**Hand-over after the visit to a city fire brigade**

The brigade wants to put water on façade fires above the reach of its ladders, with no crew in the air. It needs a heavy-lift hexacopter: an electric, six-arm firefighting drone that takes its water through a hose from the fire engine. We expect to build 40 a year.

What it has to do:
- Carry 100 kg hanging at the hose connection, hose and water included. Count this as 1,000 N.
- Hover for at least ten minutes with that load.
- Throw at least 350 litres a minute. The engine's pump is held to 12 bar, and the hose ends in a Storz 38 coupling.
- Release the water at least 0.8 m ahead of the nearest rotor, so that the downwash doesn't break up the jet.
- Stay up long enough to land after losing any one motor or any one battery.

Limits:
- No more than 260 kg ready to fly, without the hose.
- No more than 6.0 m across the rotors; it starts between parked vehicles.
- Stripped for the road, the body must fit a van bay 2.2 m long, 1.4 m wide and 1.4 m high. Long slender pieces ride on the roof.

Use and safety:
- Their chargers are for 96 V. Batteries are changed between flights, outdoors, without tools, and nobody should lift more than 20 kg alone.
- It stands on its own gear on a road with the hose connected, and the hose must not kink there. If the hose snags in flight, the pilot must be able to drop it.
- The crew must be able to stop all the rotors from a distance.
- Spray and smoke are normal. The body is to meet IP54.

**Design reasoning**

**1. What the rotors must lift**

I specify 200 kg ready to fly, but my estimate for the metal airframe below is 229 kg, so the lift sums use 229. With the hose that is 329 kg, or 3,230 N. The jet adds recoil: 2 × 1.2 MPa × 177 mm² (a 15 mm outlet) = about 420 N. Tilting the aircraft about 7° balances it.

**2. Surviving a dead motor: two rotors on each arm**

Six single rotors would be simpler. Within 6.0 m, and with 400 mm between discs, they could be 1.73 m across. But when one stops and its opposite is rested, the four left can't set yaw apart from tilt. I therefore put two counter-rotating 1,500 mm propellers on each arm, 366 mm apart. Each pod then balances its own torque.

- Pod axes stand 1,900 mm from the centre, so the discs span 3,800 + 1,500 = 5,300 mm.
- A pod gives an estimated 1,000 N at 32 N m per motor. Six give 6,000 / 3,230 = 1.86 times the weight.
- With a whole pod dead and its opposite resting, four pods carry 807 N each.

**3. Direct drive**

Each motor is a bought 140 × 100 mm outrunner of 43 rpm/V, rated 20 N m lasting and 32 N m peak. Hover takes an estimated 17 N m. Torque per ampere is 60 / (2π × 43) = 0.222 N m, so the peak draws 144 A from a 200 A controller. Full thrust needs about 3,010 rpm; 96 V × 43 gives 4,130 unloaded. No reducer is needed. Two 6004 bearings carry the shaft, which is held both ways because the lower motor hangs.

**4. Arms that come off for the road**

A folding hinge would sit where bending is greatest, so the arms pull out instead.

- The arm is a cone of 1.2 mm 5052 sheet, 139 mm at the root and 92 mm at the tip. Just outside the inner rib it sees 1,000 N × 1.02 m; over a section modulus of 15,700 mm³ that is 65 MPa. The welded seam lies 60° round from the underside, where the stress is half.
- Two turned ribs bond a 100 mm spigot of 6061 into the root. At the socket's mouth it sees 1,000 N × 1.60 m / 17,070 mm³ = 94 MPa.
- The spigot slides into a slit socket with a blind-mate plug behind it. Two M8 bolts clamp it, and an M10 dog-point screw stops it from turning or pulling out.
- The sockets lie between two 4 mm plates of 7075, 130 mm apart. Two 8 mm pins in each face take the moment in shear.
- The arms rise 4.5°, which lifts the pods 121 mm above the middle of the centre frame.

**5. Hanging the hose from metal**

A load-bearing box would save a frame, but large openings weaken its top and both ends. So a welded frame, mostly of 25 × 60 mm tube, carries the batteries and the water inlet. Two folded pylons hang it from the lower plate. About 200 kg hangs there; at 1.86 g that is 3.65 kN, or 0.9 kN a bolt. Recoil brings the worst bolt to about 1.5 kN. Blocks in the pylons' bends keep the flanges from lifting. Box and shells stay out of this load path.

**6. Getting the water past the discs**

A pipe along the front arm would have to pass between the two discs, and would tie that arm to the plumbing. I run a fixed lance below the rotors instead: a bought carbon tube 35 × 31 × 2,850 mm. Its outlet stands 967 mm ahead of the front disc. Two stays from the skids hold it 1.24 m out from its union.

The feed comes up through the box's floor, bends forward and passes a DN25 ball valve. The valve's 15 N m actuator shuts it when unpowered. Without losses the outlet passes 49 m/s × 177 mm² = 520 l/min.

The hose hangs on a bought swing joint. It swings 90° astern on the ground, which is meant to keep the hose from kinking. The joint is rated for 5 kN, against 1.9 kN at full thrust. A solenoid releases the coupling.

**7. Power in pieces that one person can lift**

Two packs would weigh 30 kg each, and three would sit at the 20 kg limit. Four of 15 kg split evenly between two avionics supplies. They hold 4 × 29 = 116 Ah. Hover takes an estimated 550 A, so ten minutes use 92 Ah.

Each pack has a 450 A fuse and a 500 A contactor, and feeds two copper rings through 70 mm² cable. Each speed controller has its own 200 A fuse and its own 25 mm² pair inside the arm. Thin leads pass the pylons in grommets and run down beside the batteries.

Either avionics supply can fly the aircraft. The radio draws on both, through a fuse and a diode from each; on one alone, a failed supply would cut the pilot off. A radio stop receiver, a button and a key each cut all the drives.

**8. Processes for forty a year**

| Family | Process and what it asks |
|---|---|
| Tub, roof, hatch | formed ABS; walls that draw off a raised tool |
| Box | rotomoulded PA6, routed after it has taken up moisture |
| Shoulder fairings; nose collars | moulded ABS; printed PA12 |
| Ribs, spigots, motor mounts, water fittings | turned 6061; union and lock nuts in stainless steel 304 |
| Sockets, pod drums | sawn from aluminium profile, then machined |
| Arms | 5052 sheet rolled to a cone, with one welded seam, sized on a mandrel |
| Plates, pylons, trays, copper rings | laser-cut; some folded |
| Frame, landing gear, pipes | 6061 tube, TIG-welded in jigs |

Carbon arms and plates would be lighter. Aluminium adds some mass but stays within 260 kg by estimate, dampers and thicker arms not counted, and it can be turned, welded and pinned.

Bought: motors, propellers, controllers, packs, contactors, fuses, plugs, valve, swing joint, coupling, carbon tubes, avionics (except two circuit boards) and fasteners.

**9. Order of assembly**

1. Weld landing gear, frame and pipes. Fit feed pipe, valve and battery trays to the frame.
2. Build the tower: lower plate, minus ring, sockets, plus ring, pylons, power gear, upper plate and avionics deck.
3. Bond and pin the arms in a jig; fit pods and motors.
4. Slide the frame into the box from the rear. Bolt the legs on through metal spacers in the floor, then screw on swing joint and hose coupling.
5. Screw on the tub, lower the tower through it, and bolt it to the frame. Fit outlet pipe and valve bracket from the front.
6. Bond on roof and fairings. Push in the arms, and tighten them from above through the hatch.
7. Fit front panel, lance and stays; then batteries, rear door, hatch and propellers.

**10. Service**

- Batteries: six thumb screws on the door, two on the gate.
- Arms: hatch off, then one lock screw and two pinch bolts each.
- Copper rings: deck off; every lead's screw is reached from above.

**11. Check against the brief**

| Target | Verdict |
|---|---|
| 100 kg load | to be tested; thrust is 1.86 times the weight by estimate |
| Ten minutes | to be tested; 21% of charge left by estimate |
| 350 l/min | to be tested; the nozzle needs 5.5 bar for it, which leaves 6.5 bar for height and losses. Every 10 m of height takes 1 bar, and the 38 mm hose takes its share: the brigade must name the working height, and the hose's loss must be worked out for it before release |
| 12 bar, Storz 38 | coupling fits; swing joint and coupling rated 25 bar; line to be pressure-tested |
| Outlet 0.8 m ahead | met, 0.97 m |
| 260 kg | to be weighed with dampers and thicker arms; 229 kg by estimate without them, which leaves 31 kg. At the full 260 kg, thrust would be 1.70 times the weight, and ten minutes would take 550 A × (360 / 329)^1.5 / 6 = 105 of the 116 Ah |
| 6.0 m across | met, 5.3 m |
| Van bay | met as drawn, 1.94 × 1.27 × 1.26 m without arms, lance and stays; height to be checked again with the dampers, which may add 0.10 m at most and so leave 40 mm for loading |
| One motor or battery lost | missed until the gear has dampers for a hurried landing; thrust is enough, and three packs hover at 183 A each; control, and the motors at 28 N m, to be tested |
| 96 V, 20 kg, no tools | met for lifting and changing the packs: 15 kg each, held by thumb screws. Charging is open: 26 cells in series charge to 26 × 4.2 = 109 V, and the brigade must confirm that its chargers end there and fit the packs' socket. An arm with its pod is still to be weighed; above 20 kg, two people must lift it |
| Hose: no kink, release | swing joint and release provided; both to be tested with the hose |
| Stop from a distance | provided; to be tested |
| IP54 body | to be tested; the nose collars run back until they meet the tub all round, as at 44 mm deep their lower edges would stand up to 7 mm off it |

Weak spots, accepted only where I name no change or test; the model below still lacks the changes, and can't be released without them:
- The metal airframe is about 29 kg over the 200 kg I specify. It must be lightened, or my figure corrected to the weighed mass, within the brief's 260 kg.
- Hover torque is only 15% below the motors' lasting rating. On four pods it rises to about 26 N m, or 28 N m if the changes bring the aircraft to 260 kg, so it must land at once. A bench run at 28 N m must show that the motors outlast a descent from working height.
- The arm's torsion mode is estimated at 48 Hz. It is clear of the rotors in hover, but they turn at 45 to 50 Hz at full thrust. This needs a vibration test, with the hose and without. Before that, the arm's skin must become thicker to lift the mode clear of 50 Hz, yet keep it below the 56 Hz at which the upper blades pass the arm in hover without the hose (2 × 2,020 rpm × (229 / 329)^0.5 / 60; with the hose it is 67 Hz). My estimate is too coarse for so narrow a gap, so the gauge is to be worked out from the measured mode of a first arm; it adds weight.
- The skids have no dampers. The legs bear an estimated 4.6 g, so touchdown is held to 0.25 m/s. That equals a drop of 3 mm, too little for a hurried landing on four pods: the gear needs dampers, their stroke and stiffness worked out for the speed of that descent and proved by a drop test. They must sit under the skids, or the stays would push the lance at each landing.
- The motors are open and the pods drain; IP54 covers only box and body. As spray and smoke are normal at work, this stays open: a pod must run in both on the bench, and if windings or bearings suffer, sealed motors must replace these.

design.py (build123d, millimetres) builds the pieces and their assembly, and ends with product, the parts list, where each made piece names the folder of its shop programs. Its other words: bodies: what moves as one, the first standing still; joins: how the copies of a body hold; joints: a tree, each at 0 in the pose drawn; holds_by: the pair that keeps a setting, or hand, or load; cables: drawn only; order: each copy with the way it comes from, and how far; show: about six seconds of the product at work; carries: the load of its use; yearly: how many are made in a year; spec: the ratings, loads, sizes and flows of such a product; drives: what moves each axis; tools: tool points with their payload; balances: it walks, flies, swims or balances. Part 1 of 4:

FILE: design.py
"""Six-arm, twelve-rotor firefighting multirotor. The lance points along -y; arm 1 lies over it."""
import functools
import math
from bisect import bisect
from itertools import accumulate

from build123d import *


# ---------------------------------------------------------------- rotor layout
ROTOR_R, POD_Z = 1900, 1045
ARM_ANGLES = [-90 + 60 * k for k in range(6)]
DIHEDRAL = 4.5
BLADE_ANGLES = [-15, 47, -55, -25, 64, -70, -3, 40, -15, -20, 65, -64]  # upper rotors, then lower
SPINS = [1, -1] * 3 + [-1, 1] * 3  # 1 is anticlockwise from above
CLEAR = {3: 3.4, 4: 4.5, 5: 5.5, 6: 6.6, 8: 9, 10: 11}
PITCH = {3: 0.5, 4: 0.7, 5: 0.8, 6: 1, 8: 1.25, 10: 1.5}
BOND = 0.2  # glue line

# ---------------------------------------------------------------- propeller
PROP_HUB_D, PROP_HUB_H, PROP_PCD, PROP_PIN_D = 72, 14, 44, 10
PROP_PLATE_D, PROP_PLATE_T = 62, 5
# radius, height, leading edge, chord, thickness, blade angle; the pitch is 22 inch
BLADE = [(26, 0, 21, 42, 10, 0), (70, 0, 26, 56, 12, 7), (115, -2, 37, 94, 14, 19), (170, -2, 46, 126, 14, 21), (260, -1, 47, 122, 12, 18),
         (400, 1, 39, 98, 10, 12.5), (550, 3, 29, 74, 7, 9), (670, 4, 19, 54, 5, 7.5), (718, 3, 13, 46, 4, 7), (738, -7, 4, 35, 5, 6.5), (750, -23, -9, 19, 5, 6)]

# ---------------------------------------------------------------- motor
MOTOR_D, MOTOR_H, MOTOR_PCD, MOTOR_PILOT_D = 140, 100, 80, 62
MOTOR_FOOT_D, MOTOR_FOOT_H, MOTOR_FINS, MOTOR_VENTS = 104, 12, 18, 8
BELL_SCREWS, BELL_SCREW_D, BELL_SCREW_Z, BELL_SEAMS = 6, 5, 70, (21, 76)
TEETH, MAGNETS, STACK = 36, 42, (24, 72)
CORE_D, STATOR_D, MAGNET_D, YOKE_D, YOKE_T = 88, 124, 126, 135, 2
PROP_TOP = MOTOR_H + PROP_HUB_H + PROP_PLATE_T
SHAFT_D, BEARING_D, BEARING_W, BEARING_Z = 20, 42, 12, (14, 64)  # bearings 6004

# ---------------------------------------------------------------- pod
DRUM_R, DRUM_WALL, DRUM_H, DRUM_BACK, DRUM_BACK_T = 73, 4, 54, 74, 12  # DRUM_H to each side of the middle
SEAT_D, SEAT_Z, CABLE_WAY_D, WEEP_D = 140, 44, 66, 3
MOUNT_D, MOUNT_Z, MOUNT_WALL, MOUNT_WEB, COVER_H = 112, 76, 3, 6, 5
MOUNT_SCREW_Z, MOUNT_SCREW_ANGLES = DRUM_H - 6, (-120, -60, 0, 60, 120)
SLEEVE_X, SLEEVE_W, SLEEVE_H, SLEEVE_CORNER = -140, 108, 100, 8
SLEEVE_BOLTS = [(y, z) for y in (-42, 42) for z in (-39, 39)]
HEAD_BORE_D, HEAD_BORE_H = 11, 6.5
TIP_BOLT_S, TIP_HOLE_D, TIP_SPIGOT_D, TIP_SPIGOT_END, TIP_BORE_D, TIP_BOND = 35, 6.1, 84, 62, 77, 60
ESC_X, ESC_T, ESC_H, ESC_CORNER, ESC_FINS, ESC_SINK = (-128, 30), 37, 84, 8, 12, 4
ESC_SCREWS, ESC_THREAD = [(x, z) for x in (-120, -90) for z in (-25, 0, 25)], 8.5
WINDOW_Y, WINDOW_X, WINDOW_H = SLEEVE_W / 2 - 0.5, ESC_X[1] + 1, ESC_H + 1

# ---------------------------------------------------------------- arm; s runs outward along it from the sleeve's mouth
MOUTH_R = ROTOR_R + SLEEVE_X
ARM_L, ARM_ROOT_D, ARM_TIP_D, ARM_T, ARM_TIP_S = 1076, 139, 92, 1.2, 8
ARM_ROOT_S = ARM_TIP_S - ARM_L
ARM_SEAM_ANGLE = 60  # from underneath, where the weld bears half the stress
ARM_SEAL_D, ARM_SEAL_BORE, ARM_SEAL_T, ARM_SEAL_GAP = 137, 106, 10, 7
SPIGOT_D, SPIGOT_L, SPIGOT_FIT, SPIGOT_TUBE = 100, 720, 0.08, (101.6, 3.175)  # turned from 4 x 1/8 inch tube
RIB_FLANGE, RIB_WALL, RIB_WEB, RIB_LIP = 25, 2.5, 3, 2
RIB_STEP, INDEX_D, INDEX_L = RIB_FLANGE - RIB_WEB, 4, 5

# ---------------------------------------------------------------- centre frame
HUB_R, HUB_GAP, PLATE_T, PLATE_R, PLATE_END = 220, 65, 4, 305, 45  # HUB_GAP to each side of the middle
SIN, COS, TAN = (f(math.radians(DIHEDRAL)) for f in (math.sin, math.cos, math.tan))
HUB_S, HUB_Z = (HUB_R - MOUTH_R) / COS, POD_Z - (MOUTH_R - HUB_R) * TAN
LOWER_Z, UPPER_Z = HUB_Z - HUB_GAP - PLATE_T, HUB_Z + HUB_GAP  # the plates' undersides
SOCKET_L, SOCKET_D, SOCKET_RAIL, SOCKET_STOCK = 160, 108, 60, 144
SOCKET_SCREWS = [(x, y) for x in (-60, 60) for y in (-22, 22)]
SOCKET_PINS, SOCKET_PIN_D, SOCKET_PIN_L = [(-40, -18), (40, 18)], 8, 14
PINCH_EAR, PINCH_REACH, PINCH_SLIT, PINCH_Y, PINCH_S = (-13, 26), 69, 2, 61, (-45, 45)
PINCH_SHOULDER, PINCH_SEAT_D = 8, 16  # the wall thickens so much toward the ear, and is milled away round each bolt's head
PINCH_SIDES = [1, -1, 1, 1, -1, 1]  # by arm: the side on which a key reaches the ear through the hatch
LOCK_THREAD, LOCK_DOG_D, LOCK_DOG_L, LOCK_HOLE_D = 18, 7, 5.5, 7.1
PLUG_SEAT_D, PLUG_PLAY = 95.8, 0.3
SPIGOT_S = HUB_S - SOCKET_L / 2
RIB_S = (ARM_ROOT_S - RIB_STEP, SPIGOT_S + SPIGOT_L - RIB_STEP)
PLUG_L, PLUG_NOSE, PLUG_PIN_D, RECEPTACLE_L, RECEPTACLE_SCREWS = 20, 12, 4.1, 24, [(-51, -24), (51, 24)]
RECEPTACLE_POSTS = [(-44, y, -14) for y in (-14, 14)]  # plus, one for each speed controller
BUS_T, MINUS_RING, PLUS_RING, MINUS_LUG_R, PLUS_LUG_R = 6, (132, 80), (170, 124), 54, 73  # outside and bore
LUG_L, LUG_T, LUG_D, LUG_RISE, LINK_PITCH, LINK_T = 34, 4, 15, 7.6, 51, 2
POST_L, BUS_POST_L, POST_ANGLES, FEED_ANGLES = 34, 55, (15, 135, 255), (60, 120, 240, 300)
MINUS_Z = LOWER_Z + PLATE_T + POST_L + BUS_T  # the rings' upper faces
PLUS_Z = MINUS_Z + BUS_POST_L + BUS_T
FEED_R, FEED_D, WIREWAY_X, WIREWAY_D, BUS_OPENING_D, KEY_HOLE_D = 153, 38, 162, 32, 274, 18
CONVERTER_X, CONVERTER_EAR = 206, 52

# ---------------------------------------------------------------- avionics
DAMPER_H, DAMPER_AT = 20, [(x, y) for x in (-112, 112) for y in (-165, 165)]
DECK_W, DECK_L, DECK_T, DECK_Z = 260, 700, 2, UPPER_Z + PLATE_T + DAMPER_H
DECK_TOP, EAR_T, SIGNAL_R, SIGNAL_D = DECK_Z + DECK_T, 3, 123, 11
BOARD_W, BOARD_L, BOARD_T, BOARD_X, STANDOFF_H, STANDOFF_D, DECK_NUT_D = 90, 140, 1.6, 80, 8, 4.2, 5.4
BOARD_HOLES = [(x, y) for x in (-40, 40) for y in (-65, 0, 65)]
BOARD_Z = DECK_Z + STANDOFF_H
# place, case, screws
PILOT = ((0, 0), (58, 84, 22), [(x, y) for x in (-20, 20) for y in (-48, 48)])
RADIO = ((62, 250), (64, 84, 28), [(0, -48), (0, 48)])
MONITOR = ((-62, -135), (50, 70, 18), [(0, -41), (0, 41)])
RECEIVER = ((62, 135), (50, 70, 20), [(0, -41), (0, 41)])
ANTENNA_AT, ANTENNA_EAR, ANTENNA_H = [(0, -320), (0, 320)], 16, 90
HUB_PLUGS = {**{f"arm {k + 1}": (-31, 58 - 15 * k) for k in range(6)}, "upper rotors": (31, 44), "lower rotors": (31, 16), "sensor lines": (31, -16),
             **{name: (-27 + 18 * k, -33) for k, name in enumerate(("front antenna", "monitor", "ranger", "rear antenna"))},
             **{name: (-27 + 18 * k, -62) for k, name in enumerate(("supply A", "pilot A", "pilot B", "supply B"))}}
SAFETY_PLUGS = {**{name: (31, 54 - 16 * k) for k, name in enumerate(("pack 1", "pack 2", "pack 3", "pack 4", "precharge", "valve", "release"))}, "pilot": (0, -63),
                **{name: (-31, 48 - 12 * k) for k, name in enumerate(("camera", "remote A", "button A", "key A", "receiver", "key B", "button B", "remote B", "radio"))},
                "supply A": (-31, 61), "supply B": (-31, -61)}

# ---------------------------------------------------------------- body; rows are height, half width, half length, fullness, middle
SHELL_T, TUB_Z, SEAM_Z, ROOF_Z, GASKET_T, GASKET_GAP, GASKET_W = 3, 760, 1066, 1173, 3, 2, 8
TUB = [(TUB_Z, 284, 554, 4, 0), (763, 312, 583, 4, 0), (776, 334, 608, 4, 0), (805, 348, 632, 3.9, 0), (865, 355, 645, 3.8, 0), (965, 361, 656, 3.7, 0), (1066, 366, 665, 3.6, 0), (1100, 368, 668, 3.6, 0)]
ROOF = [(1040, 368, 667, 3.6, 0), (1066, 366, 665, 3.6, 0), (1084, 360, 659, 3.6, 0), (1100, 345, 643, 3.5, 0), (1140, 297, 591, 3.3, 0), (1160, 277, 569, 3.1, 0), (1171, 259, 550, 3, 0), (ROOF_Z, 240, 530, 3, 0)]
HATCH_GASKET_T, HATCH_GAP, HATCH_GASKET_INSET = 5, 3, 22
HATCH_Z, HATCH_T = ROOF_Z + HATCH_GAP, 2.5
HATCH = [(1168, 236, 523, 3, 0), (1180, 211, 496, 3, 0), (1192, 186, 455, 2.8, 5), (1203, 160, 390, 2.5, 22), (1228, 124, 305, 2.2, 35), (1248, 70, 175, 2, 45), (1255, 16, 42, 2, 50)]
HATCH_RIM, HATCH_OPENING = (246, 536, 3), (207, 493, 3)
HATCH_SCREWS = [(0, -520), (0, 520), (-230, 0), (230, 0)] + [(i * x, j * y) for x, y in ((227, 175), (203, 350), (137, 480)) for i in (-1, 1) for j in (-1, 1)]
SEAM_STRIP_W, SEAM_STRIP_T = 16, 10
COVER_NUT_D, COVER_NUT_HEAD, COVER_NUT_L = 7, 10, 15  # the heads stop each cover at the gasket's gap
WELL, WELL_CORNER = (530, 710), 15  # the way from box to body
TUB_SCREWS = [(x, y) for x in (-235, 0, 235) for y in (-375, 375)]
FAIRING_BORE, SIDE_HOLE_D, SIDE_HOLE_AT = 120, 140, (360, 208, 939)  # an arm's root clears them by 7 all round
FAIRING_T, FAIRING_MOUTH_S, FAIRING_BEAD, FAIRING_RIBS = 2.5, ARM_ROOT_S - ARM_SEAL_GAP, 1.5, 14
FAIRING = [(0, 74), (-50, 78), (-130, 97), (-210, 113), (-290, 122), (-370, 126)]  # along the arm from the mouth, radius
FAIRING_RIB = [(-5, 72, 78, 0.7), (-75, 78, 82, 1.3)]  # along the arm, root, crest, half width
COLLAR, COLLAR_ROOM_D = [(0, 73), (-12, 74), (-22, 76), (-32, 81), (-44, 92), (-60, 106)], 140

# ---------------------------------------------------------------- box
BOX_W, BOX_L, BOX_H, BOX_CORNER, BOX_T = 660, 1230, 458, 38, 3
BOX_TOP = TUB_Z - GASKET_GAP
BOX_Z, FLOOR_Z = BOX_TOP - BOX_H / 2, BOX_TOP - BOX_H
PANEL, PANEL_CORNER, PANEL_T, DOORWAY, DOORWAY_CORNER = (580, 372), 35, 2.5, (514, 324), 30
PANEL_SCREWS = [(x, z) for x in (-273, 273) for z in (-150, 150)] + [(0, -176), (0, 176)]
PANEL_Y, PANEL_HOLE_D = BOX_L / 2 + GASKET_GAP, 51
DOOR_SCREW_HOLE_D = 7  # room for the nylon box to grow and shrink against the door
INLET_HOLE_D, DRAIN_D, DRAINS = 64, 8, [(0, -540), (0, 540)]
SWITCH_D, SWITCH_AT = 22, [(420, 650), (340, 650), (500, 650)]  # stop button, arming key and master switch, on the far side
VENT_D, VENT_AT = 40, [(-130, 90), (130, 90)]  # in the rear door
RELEASE_LEAD_AT = (150, -290)  # the hose release's lead leaves the floor here
SENSOR_AT, SENSOR_EAR, SENSOR_HOLE_D = [(-80, -320), (80, -320)], 18, 8  # camera and ranger, under the floor

# ---------------------------------------------------------------- box frame
RAIL_W, RAIL_H, RAIL_WALL, RAIL_X, MID_RAIL_Y = 25, 60, 2, 240, 200
PAD_T, LEG_Y, SPACER_D = 6, 450, 20
RAIL_Z = FLOOR_Z + BOX_T + PAD_T
RAIL_TOP = RAIL_Z + RAIL_H
KEEL_X, KEEL_TOP, KEEL_BOLT_Y, INLET_PLATE = 42, 349, 25, (108, 76)
RIVET_NUT_D, RIVET_NUT_L, CLINCH_D = 11, 16, 8.7
TRAY_T, TRAY_X, TRAY_Y, TRAY_WALL, TRAY_WINDOW = 2, (27, 226), (-260, 462), 176, (70, 150)
PACK, PACK_PLAY, GUIDE_W, GUIDE_Y, GUIDE_NOSE, GUIDE_SEAT = (86, 525, 185), 0.5, 10, (-220, 490), 25, 5
PACK_PITCH, PACK_INNER = PACK[0] + GUIDE_W + 2 * PACK_PLAY, TRAY_X[0] + TRAY_T + PACK_PLAY + PACK[0] / 2
PACK_X = (-PACK_INNER - PACK_PITCH, -PACK_INNER, PACK_INNER, PACK_INNER + PACK_PITCH)
PACK_Z = RAIL_TOP + TRAY_T
GUIDE_X = [x + PACK_PITCH / 2 for x in PACK_X[2:]]
PYLON_T, PYLON_X, PYLON_Y, PYLON_LIP, PYLON_BOLT_Y, PYLON_TOP_BOLT_Y = 2.5, 258, 265, 30, 225, 60
PYLON_SHOULDER_Z, PYLON_NUT_X, GATE_Z, BRACE_SCREW_Z = 660, 241, 445, (595, 640)
BRACE_T, BRACE_Z, GATE, GATE_T, PACK_PAD, PACK_PAD_T = 2, PACK_Z + PACK[2] + 3, (512, 40), 20, (426, 24), 4
PYLON_BLOCK, LEADWAY_D, LEADWAY_Y, LEADWAY_Z = (25, 40, 6), 18, 150, 690

# ---------------------------------------------------------------- power gear, on the rear brace and facing the door: a column for each pack
GEAR_Y, FOOT_T = PYLON_Y + BRACE_T, 12
DOCK_Z, DOCK_EAR, DOCK_BODY, DOCK_NOSE, DOCK_BOSS = 586, 34, (54, 28, 23), (44, 18, 18), (44, 20, 12)
HORN_W, HORN_Y, HORN_TOP, HORN_NECK = 60, (292, 322), 603, 20  # a pack's plug stands on its rear end, and faces forward
FUSE_Z, FUSE_EAR, FUSE_H, FUSE_STUD = 624, 34, 38, 18
CONTACTOR_Z, CONTACTOR_EAR, CONTACTOR_H, CONTACTOR_STUD = 670, 33, 68, 13
TAP_X, TAP_Z, TAP_EAR, TAP_H, TAP_STUD = (-121, -24, 24, 121), 645, 26, 24, 14  # small fuses for the thin leads
PRECHARGE_Z, PRECHARGE_EAR, BRACE_WAY_Z, BRACE_FEED_X = 712, 28, 770, 70

# ---------------------------------------------------------------- landing gear
SKID_D, SKID_WALL, SKID_X, SKID_FLAT, SKID_BEND_R, SKID_RISE, SKID_TIP = 42, 2.5, 575, 1500, 300, 17, 125
LEG_D, LEG_WALL, CROSS_D, CROSS_WALL, CROSS_Z = 38, 5, 30, 2, 138
CROSS_VENT = (3, (0, 0, -CROSS_D / 2), (0, 0, 1), 2 * CROSS_WALL)  # vents the tube while it is welded, and drains it
LEG_FOOT, LEG_TOP = Vector(SKID_X, 590, SKID_D / 2), Vector(RAIL_X, LEG_Y, FLOOR_Z - PAD_T)
LEG_WAY = (LEG_TOP - LEG_FOOT).normalized()
LEG_PLANE = Plane(LEG_FOOT, x_dir=LEG_WAY, z_dir=Vector(0, 0, 1) - LEG_WAY * LEG_WAY.Z)
CROSS_END = LEG_FOOT + LEG_WAY * ((CROSS_Z - LEG_FOOT.Z) / LEG_WAY.Z)
PAD_X, PAD_W, PAD_BOLTS = (135, 282), 100, [(x, y) for x in (155, 200) for y in (-33, 33)]
STAY_LUG_Y, STAY_LUG_H, STAY_LUG_T, STAY_LUG_L = -680, 16, 5, 50

# ---------------------------------------------------------------- water line and lance
LANCE_Z, LANCE_D, LANCE_BORE, LANCE_L = BOX_Z, 35, 31, 2850  # its bore and length
G_D, G_PITCH, G_RELIEF_D, G_RELIEF = 47.8, 2.309, 44.2, 4  # ISO 228 G 1 1/2
PIPE_D, PIPE_WALL, PIPE_BEND_R, SEAL_D, WATER_D = 38, 3, 114, 32, 25
VALVE_Y, VALVE_L, FLANGE_D, FLANGE_T, FLANGE_PCD, FLANGE_L, WELD_SOCKET = -405, 100, 90, 10, 74, 22, 8
BRACKET_T, BRACKET_BOLT_X, BRACKET_HOLE_D = 3, 58, 57
NIPPLE_D, NIPPLE_BACK, NIPPLE_L, INLET_Z = 56, 14, 32, FLOOR_Z - 1
SWING_DROP, SWING_TEE, SWING_REACH, SWING_TUBE, SWING_SEALS, COUPLING_L = 70, (46, 60), 44, 32, (-25, 25), 46
SWING_Z = INLET_Z - NIPPLE_L - SWING_DROP
NOSE_L, GROOVE_D, GROOVE_W, GROOVE_Z = 11, 28.8, 2.7, 6  # for O-ring 28 x 2
PANEL_NUT_D, PANEL_NUT_H, UNION_D, UNION_GRIP, UNION_LIP = 66, 12, 58, 16, 4
FERRULE_COLLAR_D, FERRULE_COLLAR, FERRULE_L = 44, 4, 60
NOZZLE_L, NOZZLE_D = 110, 15
UNION_Y = -PANEL_Y - NIPPLE_L
NOZZLE_Y = UNION_Y - LANCE_L - 2 * FERRULE_COLLAR
CLAMP_Y, CLAMP_D, CLAMP_L, CLAMP_KEEL, CLAMP_PIN, CLAMP_SLIT = -1888, 47, 18, 24, 34, 4
STAY_D, STAY_BORE, BALL_W, STAY_START, STAY_COLLAR, STAY_BOND = 18, 15, 16, 22, 5, 25
STAY_FOOT = Vector(SKID_X - (STAY_LUG_T + BALL_W) / 2, STAY_LUG_Y, SKID_D + STAY_LUG_H)
STAY_HEAD = Vector((CLAMP_KEEL + BALL_W) / 2, CLAMP_Y, LANCE_Z - CLAMP_PIN)

UP = (Align.CENTER, Align.CENTER, Align.MIN)
DOWN = (Align.CENTER, Align.CENTER, Align.MAX)


# ================================================================ helpers
def polar(r, angle, across=0):
    c, s = math.cos(math.radians(angle)), math.sin(math.radians(angle))
    return r * c - across * s, r * s + across * c


def circle_of(d, count, start=0):
    return [polar(d / 2, start + 360 * k / count) for k in range(count)]


def half_section(outside, inside):
    """The half section of a turned piece; both lists are (radius, z) with z rising."""
    return Face(Wire.make_polygon([(r, 0, z) for r, z in outside + inside[::-1]]))


def facing(point, way, across=None):
    return Plane(Vector(point), x_dir=across, z_dir=way).location


def bore(d, start, way, depth):
    return Solid.make_cylinder(d / 2, depth, Plane(start, z_dir=way))


def blind(d, start, way, depth):
    """A tapped hole whose thread ends at depth; the tap drill runs two pitches further."""
    core, end = (d - PITCH[d]) / 2, depth + 2 * PITCH[d]
    return Plane(start, z_dir=way) * Solid.revolve(half_section([(d / 2, 0), (d / 2, depth), (core, depth), (core, end)], [(0, 0), (0, end + 0.6 * core)]), 360, Axis.Z)


def punch(d, places):
    """Round holes in the sketch that is being built."""
    with Locations(*places):
        Circle(d / 2, mode=Mode.SUBTRACT)


def flange(t, a, b, reach, way, holes=()):
    """A square flange, bent at a radius of t on the edge a to b of a web that lies left of that edge, from z = 0 to t.
    It reaches so far from the web's far face, upward or downward; holes are (along the edge, from that face, diameter)."""
    a, b = Vector(*a), Vector(*b)
    along = (b - a).normalized()
    out, rise = along.cross(Vector(0, 0, 1)), Vector(0, 0, way)
    root = a + Vector(0, 0, t * (way < 0))
    at = lambda u, v: root + out * u + rise * v
    k = math.sqrt(0.5)
    corners = [at(2 * t, 2 * t), at(2 * t, reach), at(t, reach), at(t, 2 * t)]
    edges = [Edge.make_three_point_arc(at(0, 0), at(2 * t * k, 2 * t * (1 - k)), corners[0]), *(Edge.make_line(p, q) for p, q in zip(corners, corners[1:])),
             Edge.make_three_point_arc(corners[-1], at(t * k, t * (2 - k)), at(0, t)), Edge.make_line(at(0, t), at(0, 0))]
    leg = Solid.extrude(Face(Wire(edges)), b - a)
    return leg.cut(*(bore(d, at(0, v) + along * u, out, 3 * t) for u, v, d in holes)) if holes else leg


def oval(z, a, b, n, y=0):
    """A plan outline, 2a wide and 2b long. n: 2 is an ellipse, 4 nearly square."""
    fine = [Vector(a * abs(math.cos(t)) ** (2 / n), b * math.sin(t) ** (2 / n)) for t in (k * math.pi / 400 for k in range(201))]
    run = [0, *accumulate((q - p).length for p, q in zip(fine, fine[1:]))]
    spots = [(min(bisect(run, s := run[-1] * k / 10) - 1, 199), s) for k in range(11)]
    quarter = [fine[i] + (fine[i + 1] - fine[i]) * ((s - run[i]) / (run[i + 1] - run[i])) for i, s in spots]
    half = [(p.X, p.Y) for p in quarter[:-1]] + [(-p.X, p.Y) for p in quarter[:0:-1]]
    return Wire([Edge.make_spline([Vector(s * u, y + s * v, z) for s in (1, -1) for u, v in half], periodic=True, parameters=list(range(41)))])


def even(rows, count):
    """Rows at even steps, on curves that pass through the given ones and never overshoot them."""
    steps = [math.hypot(b[0] - a[0], b[1] - a[1]) for a, b in zip(rows, rows[1:])]
    rates = [[(v - u) / h for u, v in zip(a, b)] for a, b, h in zip(rows, rows[1:], steps)]
    slopes = [rates[0], *([2 * p * q / (p + q) if p * q > 0 else 0 for p, q in zip(a, b)] for a, b in zip(rates, rates[1:])), rates[-1]]
    out = []
    for i in range(count):
        s, k = i * sum(steps) / (count - 1), 0
        while k < len(steps) - 1 and s > steps[k]:
            s, k = s - steps[k], k + 1
        t, h = s / steps[k], steps[k]
        out.append([(1 + 2 * t) * (1 - t) ** 2 * a + t * (1 - t) ** 2 * h * p + t * t * (3 - 2 * t) * b + t * t * (t - 1) * h * q
                    for a, b, p, q in zip(rows[k], rows[k + 1], slopes[k], slopes[k + 1])])
    return out


def hull(rows, wall=0, count=24):
    """A smooth solid through plan outlines; with wall, the room inside it."""
    rows, outlines = even(rows, count), []
    for k, (z, a, b, *rest) in enumerate(rows):
        p, q = rows[max(k - 1, 0)], rows[min(k + 1, count - 1)]
        lean = math.atan2(q[1] - p[1], q[0] - p[0])
        outlines.append(oval(z + wall * math.sin(lean), a - wall * math.cos(lean), b - wall * math.cos(lean), *rest))
    return Solid.make_loft(outlines)


def layer(z0, z1):
    return Solid.make_box(2000, 2000, z1 - z0, Plane((-1000, -1000, z0)))


def on_arm(angle, s=0):
    """z outward along the arm, x down, y across."""
    return Rot(0, 0, angle) * Pos(MOUTH_R, 0, POD_Z) * Rot(0, 90 - DIHEDRAL, 0) * Pos(0, 0, s)


def arm_radius(s):
    return (ARM_TIP_D + (ARM_ROOT_D - ARM_TIP_D) * (ARM_TIP_S - s) / ARM_L) / 2


def arm_seat(s):
    return arm_radius(s) - ARM_T - BOND


# ================================================================ body and box
ARM_HOLES = [(FAIRING_BORE, (p := on_arm(a, FAIRING_MOUTH_S - 7)).position, -Plane(p).z_dir, 50) for a in ARM_ANGLES[::3]] + [
    (SIDE_HOLE_D, Vector(i * (SIDE_HOLE_AT[0] + 15), j * SIDE_HOLE_AT[1], SIDE_HOLE_AT[2]), Vector(-i, 0, 0), 45) for i in (-1, 1) for j in (-1, 1)]


def make_tub():
    with BuildPart() as tub:
        add(hull(TUB) & layer(0, SEAM_Z))
        add(hull(TUB, SHELL_T), mode=Mode.SUBTRACT)
        with BuildSketch(Plane.XY.offset(TUB_Z)):
            RectangleRounded(*WELL, WELL_CORNER)
            with Locations(*TUB_SCREWS):
                Circle(CLEAR[5] / 2)
        extrude(amount=2 * SHELL_T, both=True, mode=Mode.SUBTRACT)
        add([bore(*hole) for hole in ARM_HOLES], mode=Mode.SUBTRACT)
    return tub.part


def make_roof():
    with BuildPart() as roof:
        add(hull(ROOF) & layer(SEAM_Z + BOND, ROOF_Z + 10))
        add(hull(ROOF, SHELL_T), mode=Mode.SUBTRACT)
        extrude(Face(oval(ROOF_Z, *HATCH_OPENING)), amount=5, both=True, mode=Mode.SUBTRACT)
        add([bore(COVER_NUT_D, (x, y, ROOF_Z), (0, 0, -1), 5) for x, y in HATCH_SCREWS], mode=Mode.SUBTRACT)
    return roof.part


def make_seam_strip():
    """Backs a quarter of the joint of tub and roof."""
    _, a, b, n, _ = ROOF[1]
    a, b = a - SHELL_T - 0.5, b - SHELL_T - 0.8  # the tub narrows toward the strip's lower edge
    with BuildPart() as strip:
        with BuildSketch():
            add(Face(oval(0, a, b, n)))
            add(Face(oval(0, a - SEAM_STRIP_W, b - SEAM_STRIP_W, n)), mode=Mode.SUBTRACT)
            with Locations((0.5, 0.5)):
                Rectangle(a, b, align=Align.MIN, mode=Mode.INTERSECT)
        extrude(amount=SEAM_STRIP_T, dir=(0, 0, 1))
    return strip.part


def make_hatch():
    with BuildPart() as hatch:
        extrude(Face(oval(HATCH_Z, *HATCH_RIM)), amount=HATCH_T, dir=(0, 0, 1))
        add(hull(HATCH) & layer(HATCH_Z + 1, HATCH_Z + 200))
        add(hull(HATCH, HATCH_T), mode=Mode.SUBTRACT)
        add([bore(CLEAR[5], (x, y, HATCH_Z), (0, 0, 1), 5) for x, y in HATCH_SCREWS], mode=Mode.SUBTRACT)
    return hatch.part


def make_hatch_gasket():
    """A narrow ring of soft EPDM foam inside the screws, squeezed by 40%: enough to follow hatch and roof where they bow apart between them."""
    a, b, n = HATCH_RIM
    a, b = a - HATCH_GASKET_INSET, b - HATCH_GASKET_INSET
    with BuildPart() as gasket:
        with BuildSketch():
            add(Face(oval(0, a, b, n)))
            add(Face(oval(0, a - GASKET_W, b - GASKET_W, n)), mode=Mode.SUBTRACT)
        extrude(amount=HATCH_GASKET_T, dir=(0, 0, 1))
    return gasket.part


def flare(rows, grow=0):
    """The half section of a round fairing with a curved flank."""
    points = [Vector(r + grow, 0, z) for z, r in rows]
    return Face(Wire([Edge.make_spline(points), *Wire.make_polygon([points[-1], (0, 0, rows[-1][0]), (0, 0, rows[0][0]), points[0]], close=False).edges()]))


def tub_from(angle, grow):
    """The tub's outside, as seen from the mouth of an arm's fairing."""
    return hull(TUB, -grow).moved(on_arm(angle, FAIRING_MOUTH_S).inverse())


@functools.cache
def shoulder_outside():
    """A flare with short ribs at its mouth, and a bead where it meets the tub; all draw along the arm."""
    rib = Solid.make_loft([Wire.make_polygon([(r0, -w, z), (r1, -w, z), (r1, w, z), (r0, w, z)]) for z, r0, r1, w in FAIRING_RIB], ruled=True)
    with BuildPart() as outside:
        revolve(flare(FAIRING), Axis.Z)
        with PolarLocations(0, FAIRING_RIBS, 180 / FAIRING_RIBS):
            add(rib)
        add(Solid.revolve(flare(FAIRING, FAIRING_BEAD), 360, Axis.Z) & tub_from(ARM_ANGLES[2], 6))
    return outside.part


def shoulder_room():
    """It leaves a flange in the mouth, for the arm's seal."""
    room = Solid.revolve(flare([(-FAIRING_T, FAIRING[0][1]), *FAIRING[1:-1], (FAIRING[-1][0] - 1, FAIRING[-1][1])], -FAIRING_T), 360, Axis.Z)
    return room.fillet(1, room.edges().filter_by(GeomType.CIRCLE).sort_by(Axis.Z)[-1:]) + bore(FAIRING_BORE, (0, 0, 1), (0, 0, -1), 2 * FAIRING_T)


@functools.cache
def make_shoulder_a():
    with BuildPart() as shoulder:
        add(shoulder_outside())
        add(shoulder_room(), mode=Mode.SUBTRACT)
        add(tub_from(ARM_ANGLES[2], BOND), mode=Mode.SUBTRACT)
    return shoulder.part


def make_shoulder_b():
    return mirror(make_shoulder_a(), Plane.XZ)


def make_nose_collar():
    with BuildPart() as collar:
        revolve(flare(COLLAR), Axis.Z)
        Cylinder(FAIRING_BORE / 2, 4 * FAIRING_T, mode=Mode.SUBTRACT)
        with Locations((0, 0, -FAIRING_T)):
            Cylinder(COLLAR_ROOM_D / 2, -COLLAR[-1][0], align=DOWN, mode=Mode.SUBTRACT)
        add(tub_from(ARM_ANGLES[0], BOND), mode=Mode.SUBTRACT)
    return collar.part


def box_outside(wall=0):
    block = Solid.make_box(BOX_W - 2 * wall, BOX_L - 2 * wall, BOX_H - 2 * wall, Plane((wall - BOX_W / 2, wall - BOX_L / 2, wall - BOX_H / 2)))
    return block.fillet(BOX_CORNER - wall, block.edges())


QUARTERS = ((1, 1), (-1, 1), (-1, -1), (1, -1))
LEG_BOLTS = [(i * x, j * LEG_Y + y) for i, j in QUARTERS for x, y in PAD_BOLTS]
PAD_SPACERS = [*PAD_BOLTS, (LEG_TOP.X, 0)]  # at each bolt, and over the leg
LEG_SPACERS = [(i * x, j * LEG_Y + y) for i, j in QUARTERS for x, y in PAD_SPACERS]
SENSOR_SCREWS = [(x, y + k * SENSOR_EAR) for x, y in SENSOR_AT for k in (-1, 1)]
FLOOR_HOLES = [(INLET_HOLE_D, [(0, 0)]), (SPACER_D + 1, LEG_SPACERS), (DRAIN_D, DRAINS), (SIGNAL_D, [RELEASE_LEAD_AT]), (SENSOR_HOLE_D, SENSOR_AT), (CLEAR[5], SENSOR_SCREWS)]
BOX_HOLES = ([(d, (x, y, -BOX_H / 2), (0, 0, 1)) for d, places in FLOOR_HOLES for x, y in places]
             + [(COVER_NUT_D, (x, y, BOX_H / 2), (0, 0, -1)) for x, y in TUB_SCREWS]
             + [(COVER_NUT_D, (x, j * BOX_L / 2, z), (0, -j, 0)) for j in (-1, 1) for x, z in PANEL_SCREWS]
             + [(SWITCH_D + 0.5, (BOX_W / 2, y, z - BOX_Z), (-1, 0, 0)) for y, z in SWITCH_AT])


def make_box():
    """Its sizes are those of nylon that has taken up the air's moisture."""
    with BuildPart() as box:
        add(box_outside())
        add(box_outside(BOX_T), mode=Mode.SUBTRACT)
        with BuildSketch(Plane.XZ):
            RectangleRounded(*DOORWAY, DOORWAY_CORNER)
        extrude(amount=BOX_L, both=True, mode=Mode.SUBTRACT)
        with BuildSketch():
            RectangleRounded(*WELL, WELL_CORNER)
        extrude(amount=BOX_H, mode=Mode.SUBTRACT)
        add([bore(*hole, 2 * BOX_T) for hole in BOX_HOLES], mode=Mode.SUBTRACT)
    return box.part


def panel_with(screw_d, d, places):
    with BuildPart() as panel:
        with BuildSketch():
            RectangleRounded(*PANEL, PANEL_CORNER)
            punch(screw_d, PANEL_SCREWS)
            punch(d, places)
        extrude(amount=PANEL_T)
    return panel.part


def make_rear_door():
    return panel_with(DOOR_SCREW_HOLE_D, VENT_D + 0.5, VENT_AT)


def make_front_panel():
    return panel_with(CLEAR[5], PANEL_HOLE_D, [(0, 0)])


def gasket_round(opening, corner):
    """A narrow ring of soft EPDM foam; the screws stand outside it."""
    with BuildPart() as gasket:
        with BuildSketch():
            RectangleRounded(opening[0] + 2 * GASKET_W, opening[1] + 2 * GASKET_W, corner + GASKET_W)
            RectangleRounded(*opening, corner, mode=Mode.SUBTRACT)
        extrude(amount=GASKET_T)
    return gasket.part


def make_panel_gasket():
    return gasket_round(DOORWAY, DOORWAY_CORNER)


def make_well_gasket():
    return gasket_round(WELL, WELL_CORNER)


# ================================================================ arm
# Three pins in the underside set an arm's length and its pod's roll while the glue cures in a jig: s, and the radius at which each lies flush
INDEX_SPIGOT = (RIB_S[0] + RIB_STEP / 2, (SPIGOT_D + BOND) / 2 + RIB_WALL)
INDEX_ROOT, INDEX_TIP = ((s, arm_radius(s)) for s in (ARM_ROOT_S + RIB_FLANGE / 2, ARM_TIP_S - TIP_BOND / 2))


def index_hole(pin, origin, angle=0):
    """In a piece whose origin lies at s = origin."""
    s, r = pin
    return INDEX_D, (*polar(r + 1, angle), s - origin), (*polar(-1, angle), 0), INDEX_L + 3


ARM_INDEX = [index_hole(pin, ARM_ROOT_S, -ARM_SEAM_ANGLE) for pin in (INDEX_ROOT, INDEX_TIP)]
ROOT_RIB_INDEX = [index_hole(pin, RIB_S[0]) for pin in (INDEX_SPIGOT, INDEX_ROOT)]


def make_arm():
    """A cone with one welded seam, dressed flush and sized on a mandrel."""
    with BuildPart() as arm:
        Cone(ARM_ROOT_D / 2, ARM_TIP_D / 2, ARM_L, align=UP)
        Cone(ARM_ROOT_D / 2 - ARM_T, ARM_TIP_D / 2 - ARM_T, ARM_L, align=UP, mode=Mode.SUBTRACT)
        add([bore(*hole) for hole in ARM_INDEX], mode=Mode.SUBTRACT)
    return arm.part


def make_arm_seal():
    """Squeezed by 30% between the arm's end and the face of its fairing, on which it slides as the arm bends."""
    with BuildPart() as seal:
        with BuildSketch():
            Circle(ARM_SEAL_D / 2)
            Circle(ARM_SEAL_BORE / 2, mode=Mode.SUBTRACT)
        extrude(amount=ARM_SEAL_T)
    return seal.part


def rib_section(s, lip=0):
    """A Z section: the inner flange is bonded on the spigot, the outer one in the arm. A lip stops it on the spigot's end."""
    hole, end = (SPIGOT_D + BOND) / 2, RIB_STEP + RIB_FLANGE
    skin, stop = arm_seat(s + end), [(hole, RIB_STEP), (hole - lip, RIB_STEP)] if lip else []
    return ([(hole + RIB_WALL, 0), (hole + RIB_WALL, RIB_STEP), (arm_seat(s + RIB_STEP), RIB_STEP), (skin, end)],
            [(hole + 0.3, 0), (hole, 0.3), *stop, (hole - lip, RIB_FLANGE), (skin - RIB_WALL, RIB_FLANGE), (skin - RIB_WALL, end)])


def make_root_rib():
    with BuildPart() as rib:
        revolve(half_section(*rib_section(RIB_S[0])), Axis.Z)
        add([bore(*hole) for hole in ROOT_RIB_INDEX], mode=Mode.SUBTRACT)
    return rib.part


def make_inner_rib():
    with BuildPart() as rib:
        revolve(half_section(*rib_section(RIB_S[1], RIB_LIP)), Axis.Z)
    return rib.part


SPIGOT_TURNED, SPIGOT_SHOULDER = SOCKET_L + 5, RIB_S[0] - SPIGOT_S
SPIGOT_R, TUBE_R, TUBE_BORE_R = (SPIGOT_D - SPIGOT_FIT) / 2, SPIGOT_TUBE[0] / 2, SPIGOT_TUBE[0] / 2 - SPIGOT_TUBE[1]
SPIGOT_SECTION = ([(SPIGOT_R - 0.6, 0), (SPIGOT_R, 2), (SPIGOT_R, SPIGOT_TURNED), (TUBE_R, SPIGOT_TURNED + 10),
                   (TUBE_R, SPIGOT_SHOULDER), (SPIGOT_D / 2, SPIGOT_SHOULDER), (SPIGOT_D / 2, SPIGOT_L - 0.5), (SPIGOT_D / 2 - 0.5, SPIGOT_L)],
                  [(PLUG_SEAT_D / 2 + 0.3, 0), (PLUG_SEAT_D / 2, 0.6), (PLUG_SEAT_D / 2, PLUG_L + PLUG_PLAY), (TUBE_BORE_R, PLUG_L + PLUG_PLAY + 1), (TUBE_BORE_R, SPIGOT_L)])
PLUMB = Vector(COS, 0, -SIN)  # straight down, seen from an arm


def in_socket(x, y, z):
    """A point given level and upright from a socket's middle, seen along the arm."""
    return Vector(x * SIN - z * COS, y, x * COS + z * SIN)


SPIGOT_HOLES = [(LOCK_HOLE_D, in_socket(0, 0, TUBE_R + 1) + (0, 0, SOCKET_L / 2), PLUMB, 8), index_hole(INDEX_SPIGOT, SPIGOT_S),
                *((PLUG_PIN_D, (0, j * TUBE_R, PLUG_L / 2), (0, -j, 0), 6) for j in (-1, 1))]


def make_spigot():
    with BuildPart() as spigot:
        revolve(half_section(*SPIGOT_SECTION), Axis.Z)
        add([bore(*hole) for hole in SPIGOT_HOLES], mode=Mode.SUBTRACT)
    return spigot.part


TIP_START = ARM_TIP_S - TIP_BOND
TIP_SECTION = ([(arm_seat(TIP_START), TIP_START), (arm_seat(ARM_TIP_S), ARM_TIP_S), (TIP_SPIGOT_D / 2 - 0.03, ARM_TIP_S), (TIP_SPIGOT_D / 2 - 0.03, TIP_SPIGOT_END - 1), (TIP_SPIGOT_D / 2 - 1, TIP_SPIGOT_END)],
               [(TIP_SPIGOT_D / 2 + 1, TIP_START), (TIP_SPIGOT_D / 2 - 1, -8), (TIP_BORE_D / 2, 0), (TIP_BORE_D / 2, TIP_SPIGOT_END)])


def make_tip_insert():
    with BuildPart() as insert:
        revolve(half_section(*TIP_SECTION), Axis.Z)
        add(bore(TIP_HOLE_D, (0, -TIP_SPIGOT_D, TIP_BOLT_S), (0, 1, 0), 2 * TIP_SPIGOT_D), mode=Mode.SUBTRACT)
        add(bore(*index_hole(INDEX_TIP, 0)), mode=Mode.SUBTRACT)
    return insert.part


# ================================================================ pod; the origin is its middle, x points outward
SLEEVE_WAY, SLEEVE_MOUTH = Vector(COS, 0, SIN), Vector(SLEEVE_X, 0, 0)
TIP_BOLT = SLEEVE_MOUTH + SLEEVE_WAY * TIP_BOLT_S
CABLE_WAY_Z = 5


def make_pod_sleeve():
    with BuildPart() as sleeve:
        with BuildSketch(Plane.YZ.offset(SLEEVE_X)):
            RectangleRounded(SLEEVE_W, SLEEVE_H, SLEEVE_CORNER)
            punch(CLEAR[6], SLEEVE_BOLTS)
        extrude(amount=-SLEEVE_X - DRUM_BACK)
        add([bore(HEAD_BORE_D, (SLEEVE_X, y, z), (1, 0, 0), HEAD_BORE_H) for y, z in SLEEVE_BOLTS], mode=Mode.SUBTRACT)
        add(bore(TIP_SPIGOT_D, SLEEVE_MOUTH, SLEEVE_WAY, 80), mode=Mode.SUBTRACT)
        add(bore(ARM_TIP_D + 1.2, SLEEVE_MOUTH + SLEEVE_WAY * ARM_TIP_S, -SLEEVE_WAY, 20), mode=Mode.SUBTRACT)
        add([bore(TIP_HOLE_D, TIP_BOLT, (0, -1, 0), SLEEVE_W), bore(6, TIP_BOLT, (0, 1, 0), SLEEVE_W)], mode=Mode.SUBTRACT)
        add(bore(HEAD_BORE_D, TIP_BOLT - (0, SLEEVE_W / 2, 0), (0, 1, 0), HEAD_BORE_H), mode=Mode.SUBTRACT)
        add([blind(4, (x, j * SLEEVE_W / 2, z), (0, -j, 0), ESC_THREAD) for x, z in ESC_SCREWS for j in (-1, 1)], mode=Mode.SUBTRACT)
    return sleeve.part


def drum_profile():
    with BuildSketch() as profile:
        Circle(DRUM_R)
        with Locations((-DRUM_BACK, 0)):
            Rectangle(30, 2 * WINDOW_Y, align=(Align.MIN, Align.CENTER))
        fillet(profile.vertices().group_by(Axis.X)[0], 3)
        with BuildSketch(mode=Mode.SUBTRACT):
            Circle(DRUM_R - DRUM_WALL)
            with Locations((DRUM_BACK_T - DRUM_BACK, 0)):
                Rectangle(30, 2 * DRUM_R, align=(Align.MAX, Align.CENTER), mode=Mode.SUBTRACT)
    return profile.sketch


def make_pod_drum():
    with BuildPart() as drum:
        extrude(drum_profile(), amount=DRUM_H, both=True)
        add([bore(SEAT_D, (0, 0, k * SEAT_Z), (0, 0, k), DRUM_H) for k in (-1, 1)], mode=Mode.SUBTRACT)
        with BuildSketch(Plane.XZ.offset(WINDOW_Y), Plane.XZ.offset(-WINDOW_Y - 30)):
            with Locations((WINDOW_X, 0)):
                RectangleRounded(2 * DRUM_R, WINDOW_H, ESC_CORNER, align=(Align.MAX, Align.CENTER))
        extrude(amount=30, mode=Mode.SUBTRACT)
        add(bore(CABLE_WAY_D, (-DRUM_BACK, 0, CABLE_WAY_Z), (1, 0, 0), 25), mode=Mode.SUBTRACT)
        add([bore(6, (-DRUM_BACK, y, z), (1, 0, 0), 25) for y, z in SLEEVE_BOLTS], mode=Mode.SUBTRACT)
        add([bore(CLEAR[4], (0, 0, k * MOUNT_SCREW_Z), (*polar(1, a), 0), DRUM_R + 2) for a in MOUNT_SCREW_ANGLES for k in (-1, 1)], mode=Mode.SUBTRACT)
    return drum.part


MOUNT_RIM = SEAT_D / 2 - 0.03
MOUNT_SECTION = ([(MOUNT_RIM - 0.3, SEAT_Z), (MOUNT_RIM, SEAT_Z + 0.3), (MOUNT_RIM, DRUM_H), (MOUNT_D / 2, DRUM_H), (MOUNT_D / 2, MOUNT_Z - 2), (MOUNT_D / 2 - 2, MOUNT_Z)],
                 [(MOUNT_D / 2 - MOUNT_WALL, SEAT_Z), (MOUNT_D / 2 - MOUNT_WALL, MOUNT_Z - MOUNT_WEB), (MOTOR_PILOT_D / 2, MOUNT_Z - MOUNT_WEB), (MOTOR_PILOT_D / 2, MOUNT_Z - 0.5), (MOTOR_PILOT_D / 2 + 0.5, MOUNT_Z)])
MOTOR_SCREWS, PROP_SCREWS = circle_of(MOTOR_PCD, 6), circle_of(PROP_PCD, 6, 30)
WEEP = ((-MOUNT_D / 2, 0, MOUNT_Z - MOUNT_WEB - 2), (1, 0, 0))  # drains the pod


def make_motor_mount():
    with BuildPart() as mount:
        revolve(half_section(*MOUNT_SECTION), Axis.Z)
        with Locations(*[(x, y, MOUNT_Z) for x, y in MOTOR_SCREWS]):
            Hole(CLEAR[6] / 2, MOUNT_WEB)
        add([blind(4, (*polar(SEAT_D / 2, a), MOUNT_SCREW_Z), (*polar(-1, a), 0), 8.5) for a in MOUNT_SCREW_ANGLES], mode=Mode.SUBTRACT)
        add(bore(WEEP_D, *WEEP, 2 * MOUNT_WALL), mode=Mode.SUBTRACT)
    return mount.part


def make_pod_cover():
    with BuildPart() as cover:
        Cylinder(DRUM_R, COVER_H, align=UP)
        fillet(cover.edges().sort_by(Axis.Z)[-1], COVER_H - 1)
        Hole(MOUNT_D / 2 + 0.3)
    return cover.part


PROP_PLATE_SECTION = ([(PROP_PLATE_D / 2, 0), (PROP_PLATE_D / 2, PROP_PLATE_T - 2), (PROP_PLATE_D / 2 - 2, PROP_PLATE_T)], [(PROP_PIN_D / 2 + 0.1, 0), (PROP_PIN_D / 2 + 0.1, PROP_PLATE_T)])


def make_prop_plate():
    with BuildPart() as plate:
        revolve(half_section(*PROP_PLATE_SECTION), Axis.Z)
        with Locations(*PROP_SCREWS):
            Hole(CLEAR[6] / 2)
    return plate.part


# ================================================================ bought drive units; their insides are those of such units
def make_motor_stator():
    """Finned base, bearing tube and stator carrier."""
    tube, seat = BEARING_D / 2 + 4, BEARING_D / 2
    low, high = BEARING_Z
    with BuildPart() as stator:
        revolve(half_section([(MOTOR_PILOT_D / 2 - 0.03, -3), (MOTOR_PILOT_D / 2 - 0.03, 0), (MOTOR_FOOT_D / 2, 0), (MOTOR_FOOT_D / 2, MOTOR_FOOT_H), (tube, MOTOR_FOOT_H), (tube, high + BEARING_W)],
                             [(0, -3), (0, 5), (seat - 3, 5), (seat - 3, low), (seat, low), (seat, low + BEARING_W), (seat - 3, low + BEARING_W), (seat - 3, high), (seat, high), (seat, high + BEARING_W)]), Axis.Z)
        fin = Solid.extrude(Face(Wire.make_polygon([(50, -2, 0), (55, -2, 0), (69, -2, 9), (69, -2, MOTOR_FOOT_H), (50, -2, MOTOR_FOOT_H)])), (0, 4, 0))
        with PolarLocations(0, MOTOR_FINS):
            add(fin)
        with BuildSketch(Plane.XY.offset(STACK[0])):
            Circle(CORE_D / 2)
            Circle(CORE_D / 2 - 3, mode=Mode.SUBTRACT)
            with PolarLocations(33, 6):
                Rectangle(20, 4)
        extrude(amount=STACK[1] - STACK[0])
        add([bore(6, (x, y, 0), (0, 0, 1), MOTOR_FOOT_H) for x, y in MOTOR_SCREWS], mode=Mode.SUBTRACT)
    return stator.part


def make_motor_winding():
    with BuildPart() as winding:
        with BuildSketch(Plane.XY.offset(STACK[0] - 4)):
            Circle(CORE_D / 2 + 4)
            with PolarLocations(STATOR_D / 2 - 0.2, TEETH):
                Rectangle(16, 7, align=(Align.MAX, Align.CENTER))
            Circle(CORE_D / 2, mode=Mode.SUBTRACT)
        extrude(amount=STACK[1] - STACK[0] + 8)
    return winding.part


def make_motor_bearing():
    with BuildPart() as bearing:
        Cylinder(BEARING_D / 2, BEARING_W, align=UP)
        Hole(SHAFT_D / 2 + 0.02)
    return bearing.part


def make_motor_magnets():
    with BuildPart() as ring:
        with BuildSketch(Plane.XY.offset(STACK[0])):
            Circle(YOKE_D / 2)
            Circle(YOKE_D / 2 - YOKE_T, mode=Mode.SUBTRACT)
            with PolarLocations(MAGNET_D / 2, MAGNETS):
                Rectangle(3.5, 7.5, align=(Align.MIN, Align.CENTER))
        extrude(amount=STACK[1] - STACK[0])
    return ring.part

def make_motor_rotor():
    """Bell with its fan cap, on a shaft that is retained both ways."""
    r, shaft, (low, high) = MOTOR_D / 2, SHAFT_D / 2, BEARING_Z
    seams = [point for z in BELL_SEAMS for point in ((r, z - 1), (r - 0.8, z), (r, z + 1))]
    with BuildPart() as rotor:
        revolve(Face(Wire.make_polygon([(x, 0, z) for x, z in [
            (0, 8), (shaft + 3, 8), (shaft + 3, low - 0.05), (shaft, low - 0.05), (shaft, high + BEARING_W + 0.05), (shaft + 3, high + BEARING_W + 0.05), (shaft + 3, 84), (30, 86), (30, 91),
            (63, 90), (YOKE_D / 2, 78), (YOKE_D / 2, MOTOR_FOOT_H + 1), (r - 1, MOTOR_FOOT_H + 1), (r, MOTOR_FOOT_H + 3), *seams, (r, 80), (r - 2, 90), (r - 6, 94), (33, 96),
            (32, MOTOR_H), (PROP_PIN_D / 2, MOTOR_H), (PROP_PIN_D / 2, PROP_TOP), (0, PROP_TOP)]])), Axis.Z)
        with Locations((0, 0, 84)), PolarLocations(r - 4, MOTOR_VENTS):
            Box(14, 34, 5, mode=Mode.SUBTRACT)
        for x, y in circle_of(MOTOR_D, BELL_SCREWS):  # the cap's sunk screws
            with Locations(facing((x, y, BELL_SCREW_Z), (x, y, 0))):
                Cylinder(BELL_SCREW_D / 2, 1.5, align=DOWN, mode=Mode.SUBTRACT)
                Cylinder(BELL_SCREW_D / 2 - 0.5, 1.5, align=DOWN)
                add(hex_key(2, 0, 1), mode=Mode.SUBTRACT)
        add([bore(6, (x, y, MOTOR_H), (0, 0, -1), 12) for x, y in PROP_SCREWS], mode=Mode.SUBTRACT)
    return rotor.part


def aerofoil(r, z, lead, chord, thick, angle):
    """Back and face, each from the round nose to the trailing edge."""
    section, sides = Plane((r, 0, z), x_dir=(0, *polar(1, angle)), z_dir=(1, 0, 0)), []
    for side in (1, -1):
        backs = [(1 - math.cos(k * math.pi / 6)) / 2 for k in range(7)]
        points = [(lead - chord * t, side * thick * math.sqrt(t * (1 - t)) * (1.3 - t)) for t in backs]
        sides.append(Edge.make_spline([section.from_local_coords(p) for p in points], parameters=list(range(7))))
    return Wire(sides)


@functools.cache
def make_propeller_ccw():
    with BuildPart() as propeller:
        Cylinder(PROP_HUB_D / 2, PROP_HUB_H)
        blade = Solid.make_loft([aerofoil(*row) for row in even(BLADE[:-3], 14)[:-1] + even(BLADE[-4:], 8)])
        with PolarLocations(0, 2):
            add(blade)
        Hole(PROP_PIN_D / 2 + 0.05)
        with Locations(*PROP_SCREWS):
            Hole(CLEAR[6] / 2)
    return propeller.part


def make_propeller_cw():
    return mirror(make_propeller_ccw(), Plane.XZ)


ESC_POWER, ESC_SIGNAL, ESC_PHASES = [(-22, 14), (-22, -14)], (-36, 0), [(0, 4), (11, 4), (22, 4)]


def make_speed_controller():
    face = SLEEVE_W / 2
    with BuildPart() as controller:
        with BuildSketch(Plane.XZ.offset(-face)):
            with Locations((sum(ESC_X) / 2, 0)):
                RectangleRounded(ESC_X[1] - ESC_X[0], ESC_H, ESC_CORNER)
        extrude(amount=-ESC_T)
        chamfer(controller.edges().group_by(Axis.Y)[-1], 2)
        with Locations((-30, face + ESC_T, 0)), GridLocations(8, 0, ESC_FINS, 1):
            Box(4, 10, 2 * ESC_H, mode=Mode.SUBTRACT)
        add([bore(CLEAR[4], (x, face, z), (0, 1, 0), ESC_T) for x, z in ESC_SCREWS], mode=Mode.SUBTRACT)
        add([bore(8, (x, face + ESC_T, z), (0, -1, 0), ESC_SINK) for x, z in ESC_SCREWS], mode=Mode.SUBTRACT)
        add([bore(d, (x, face, z), (0, -1, 0), 2) for d, places in ((13, ESC_POWER), (7, [ESC_SIGNAL]), (9, ESC_PHASES)) for x, z in places])
    return controller.part


# ================================================================ centre frame
def socket_profile(side, bore_d=SPIGOT_D):
    with BuildSketch() as profile:
        with Locations((0, 0), (0, side * PINCH_SHOULDER)):
            Circle(SOCKET_D / 2)
        Rectangle(SOCKET_STOCK, SOCKET_RAIL)
        fillet([v for v in profile.vertices() if abs(v.X) < SPIGOT_D / 2 and abs(abs(v.Y) - SOCKET_RAIL / 2) < 0.1], 6)
        with Locations((sum(PINCH_EAR) / 2, side * PINCH_REACH / 2)):
            Rectangle(PINCH_EAR[1] - PINCH_EAR[0], PINCH_REACH)
        fillet([v for v in profile.vertices() if side * v.Y > SPIGOT_D / 2], 1.5)
        Circle(bore_d / 2, mode=Mode.SUBTRACT)
    return profile.sketch


SOCKET_PIN_DEPTH = SOCKET_PIN_L - PLATE_T + 1


def socket_with_ear(side):
    """A slit clamp, faced at the dihedral so that it lies flat between the centre plates. Two pins in each face take the arm's moment in shear.
    Thick shoulders keep the ear's halves from rolling into the spigot."""
    with BuildPart() as socket:
        extrude(socket_profile(side), amount=SOCKET_L / 2, both=True)
        with Locations(Plane((0, 0, 0), z_dir=PLUMB)):
            Box(400, 400, 2 * HUB_GAP, mode=Mode.INTERSECT)
        with Locations(*[facing((0, 0, k * SOCKET_L / 2), (0, 0, k)) for k in (-1, 1)]):
            Cone(SPIGOT_D / 2, SPIGOT_D / 2 + 1, 1, align=DOWN, mode=Mode.SUBTRACT)
        with Locations((0, side * PINCH_Y, 0)):
            Box(PINCH_SLIT, PINCH_Y, 2 * SOCKET_L, mode=Mode.SUBTRACT)
        add([bore(d, (0, side * PINCH_Y, s), (k, 0, 0), PINCH_EAR[1]) for s in PINCH_S for d, k in ((CLEAR[8], -1), (8, 1))], mode=Mode.SUBTRACT)
        add([bore(PINCH_SEAT_D, (PINCH_EAR[0], side * PINCH_Y, s), (-1, 0, 0), SOCKET_D / 2) for s in PINCH_S], mode=Mode.SUBTRACT)
        add([blind(6, in_socket(x, y, k * HUB_GAP), PLUMB * k, 10.5) for x, y in SOCKET_SCREWS for k in (-1, 1)], mode=Mode.SUBTRACT)
        add([bore(SOCKET_PIN_D, in_socket(x, y, k * HUB_GAP), PLUMB * k, SOCKET_PIN_DEPTH) for x, y in SOCKET_PINS for k in (-1, 1)], mode=Mode.SUBTRACT)
        add(bore(10, (0, 0, 0), -PLUMB, SOCKET_STOCK), mode=Mode.SUBTRACT)
        add([blind(4, (x, y, -SOCKET_L / 2), (0, 0, 1), 7.5) for x, y in RECEPTACLE_SCREWS], mode=Mode.SUBTRACT)
    return socket.part


def make_arm_socket():
    return socket_with_ear(1)


def make_arm_socket_b():
    return socket_with_ear(-1)


def pinch_keyways(z):
    """Where the key to each pinch bolt crosses the height z."""
    return [polar(HUB_R + s / COS - (z - HUB_Z) * TAN, a, side * PINCH_Y) for a, side in zip(ARM_ANGLES, PINCH_SIDES) for s in PINCH_S]


PLATE_SCREWS = [polar(HUB_R + x, a, y) for a in ARM_ANGLES for x, y in SOCKET_SCREWS]
PLATE_PINS = [polar(HUB_R + x, a, y) for a in ARM_ANGLES for x, y in SOCKET_PINS]
LOCK_SCREWS = [polar(HUB_R, a) for a in ARM_ANGLES]
POSTS = [polar(MINUS_LUG_R, a) for a in POST_ANGLES]
MINUS_THREADS = [polar(MINUS_LUG_R, a) for a in (*ARM_ANGLES, *FEED_ANGLES)]
LINK_R = (on_arm(0, SPIGOT_S) * Pos(RECEPTACLE_POSTS[0])).position.X - LINK_PITCH
LINK_THREADS = [polar(LINK_R, a, y) for a in ARM_ANGLES for _, y, _ in RECEPTACLE_POSTS]
PLUS_THREADS = LINK_THREADS + [polar(PLUS_LUG_R, a) for a in FEED_ANGLES]
PYLON_TOP_BOLTS = [(x, y) for x in (RAIL_X, -RAIL_X) for y in (-PYLON_TOP_BOLT_Y, PYLON_TOP_BOLT_Y)]
CONVERTER_SCREWS = [(i * CONVERTER_X, j * CONVERTER_EAR) for i in (1, -1) for j in (-1, 1)]
SIGNAL_HOLES = [polar(SIGNAL_R, a) for a in ARM_ANGLES[::3]]


def centre_plate():
    with BuildSketch() as plate:
        Polygon(*[polar(PLATE_R, a, k * PLATE_END) for a in ARM_ANGLES for k in (-1, 1)], align=None)
        fillet(plate.vertices(), 20)
        punch(CLEAR[6], PLATE_SCREWS)
        punch(SOCKET_PIN_D, PLATE_PINS)
        punch(WIREWAY_D, [(-WIREWAY_X, 0), (WIREWAY_X, 0)])
        punch(54, [polar(245, a) for a in FEED_ANGLES])
    return plate.sketch
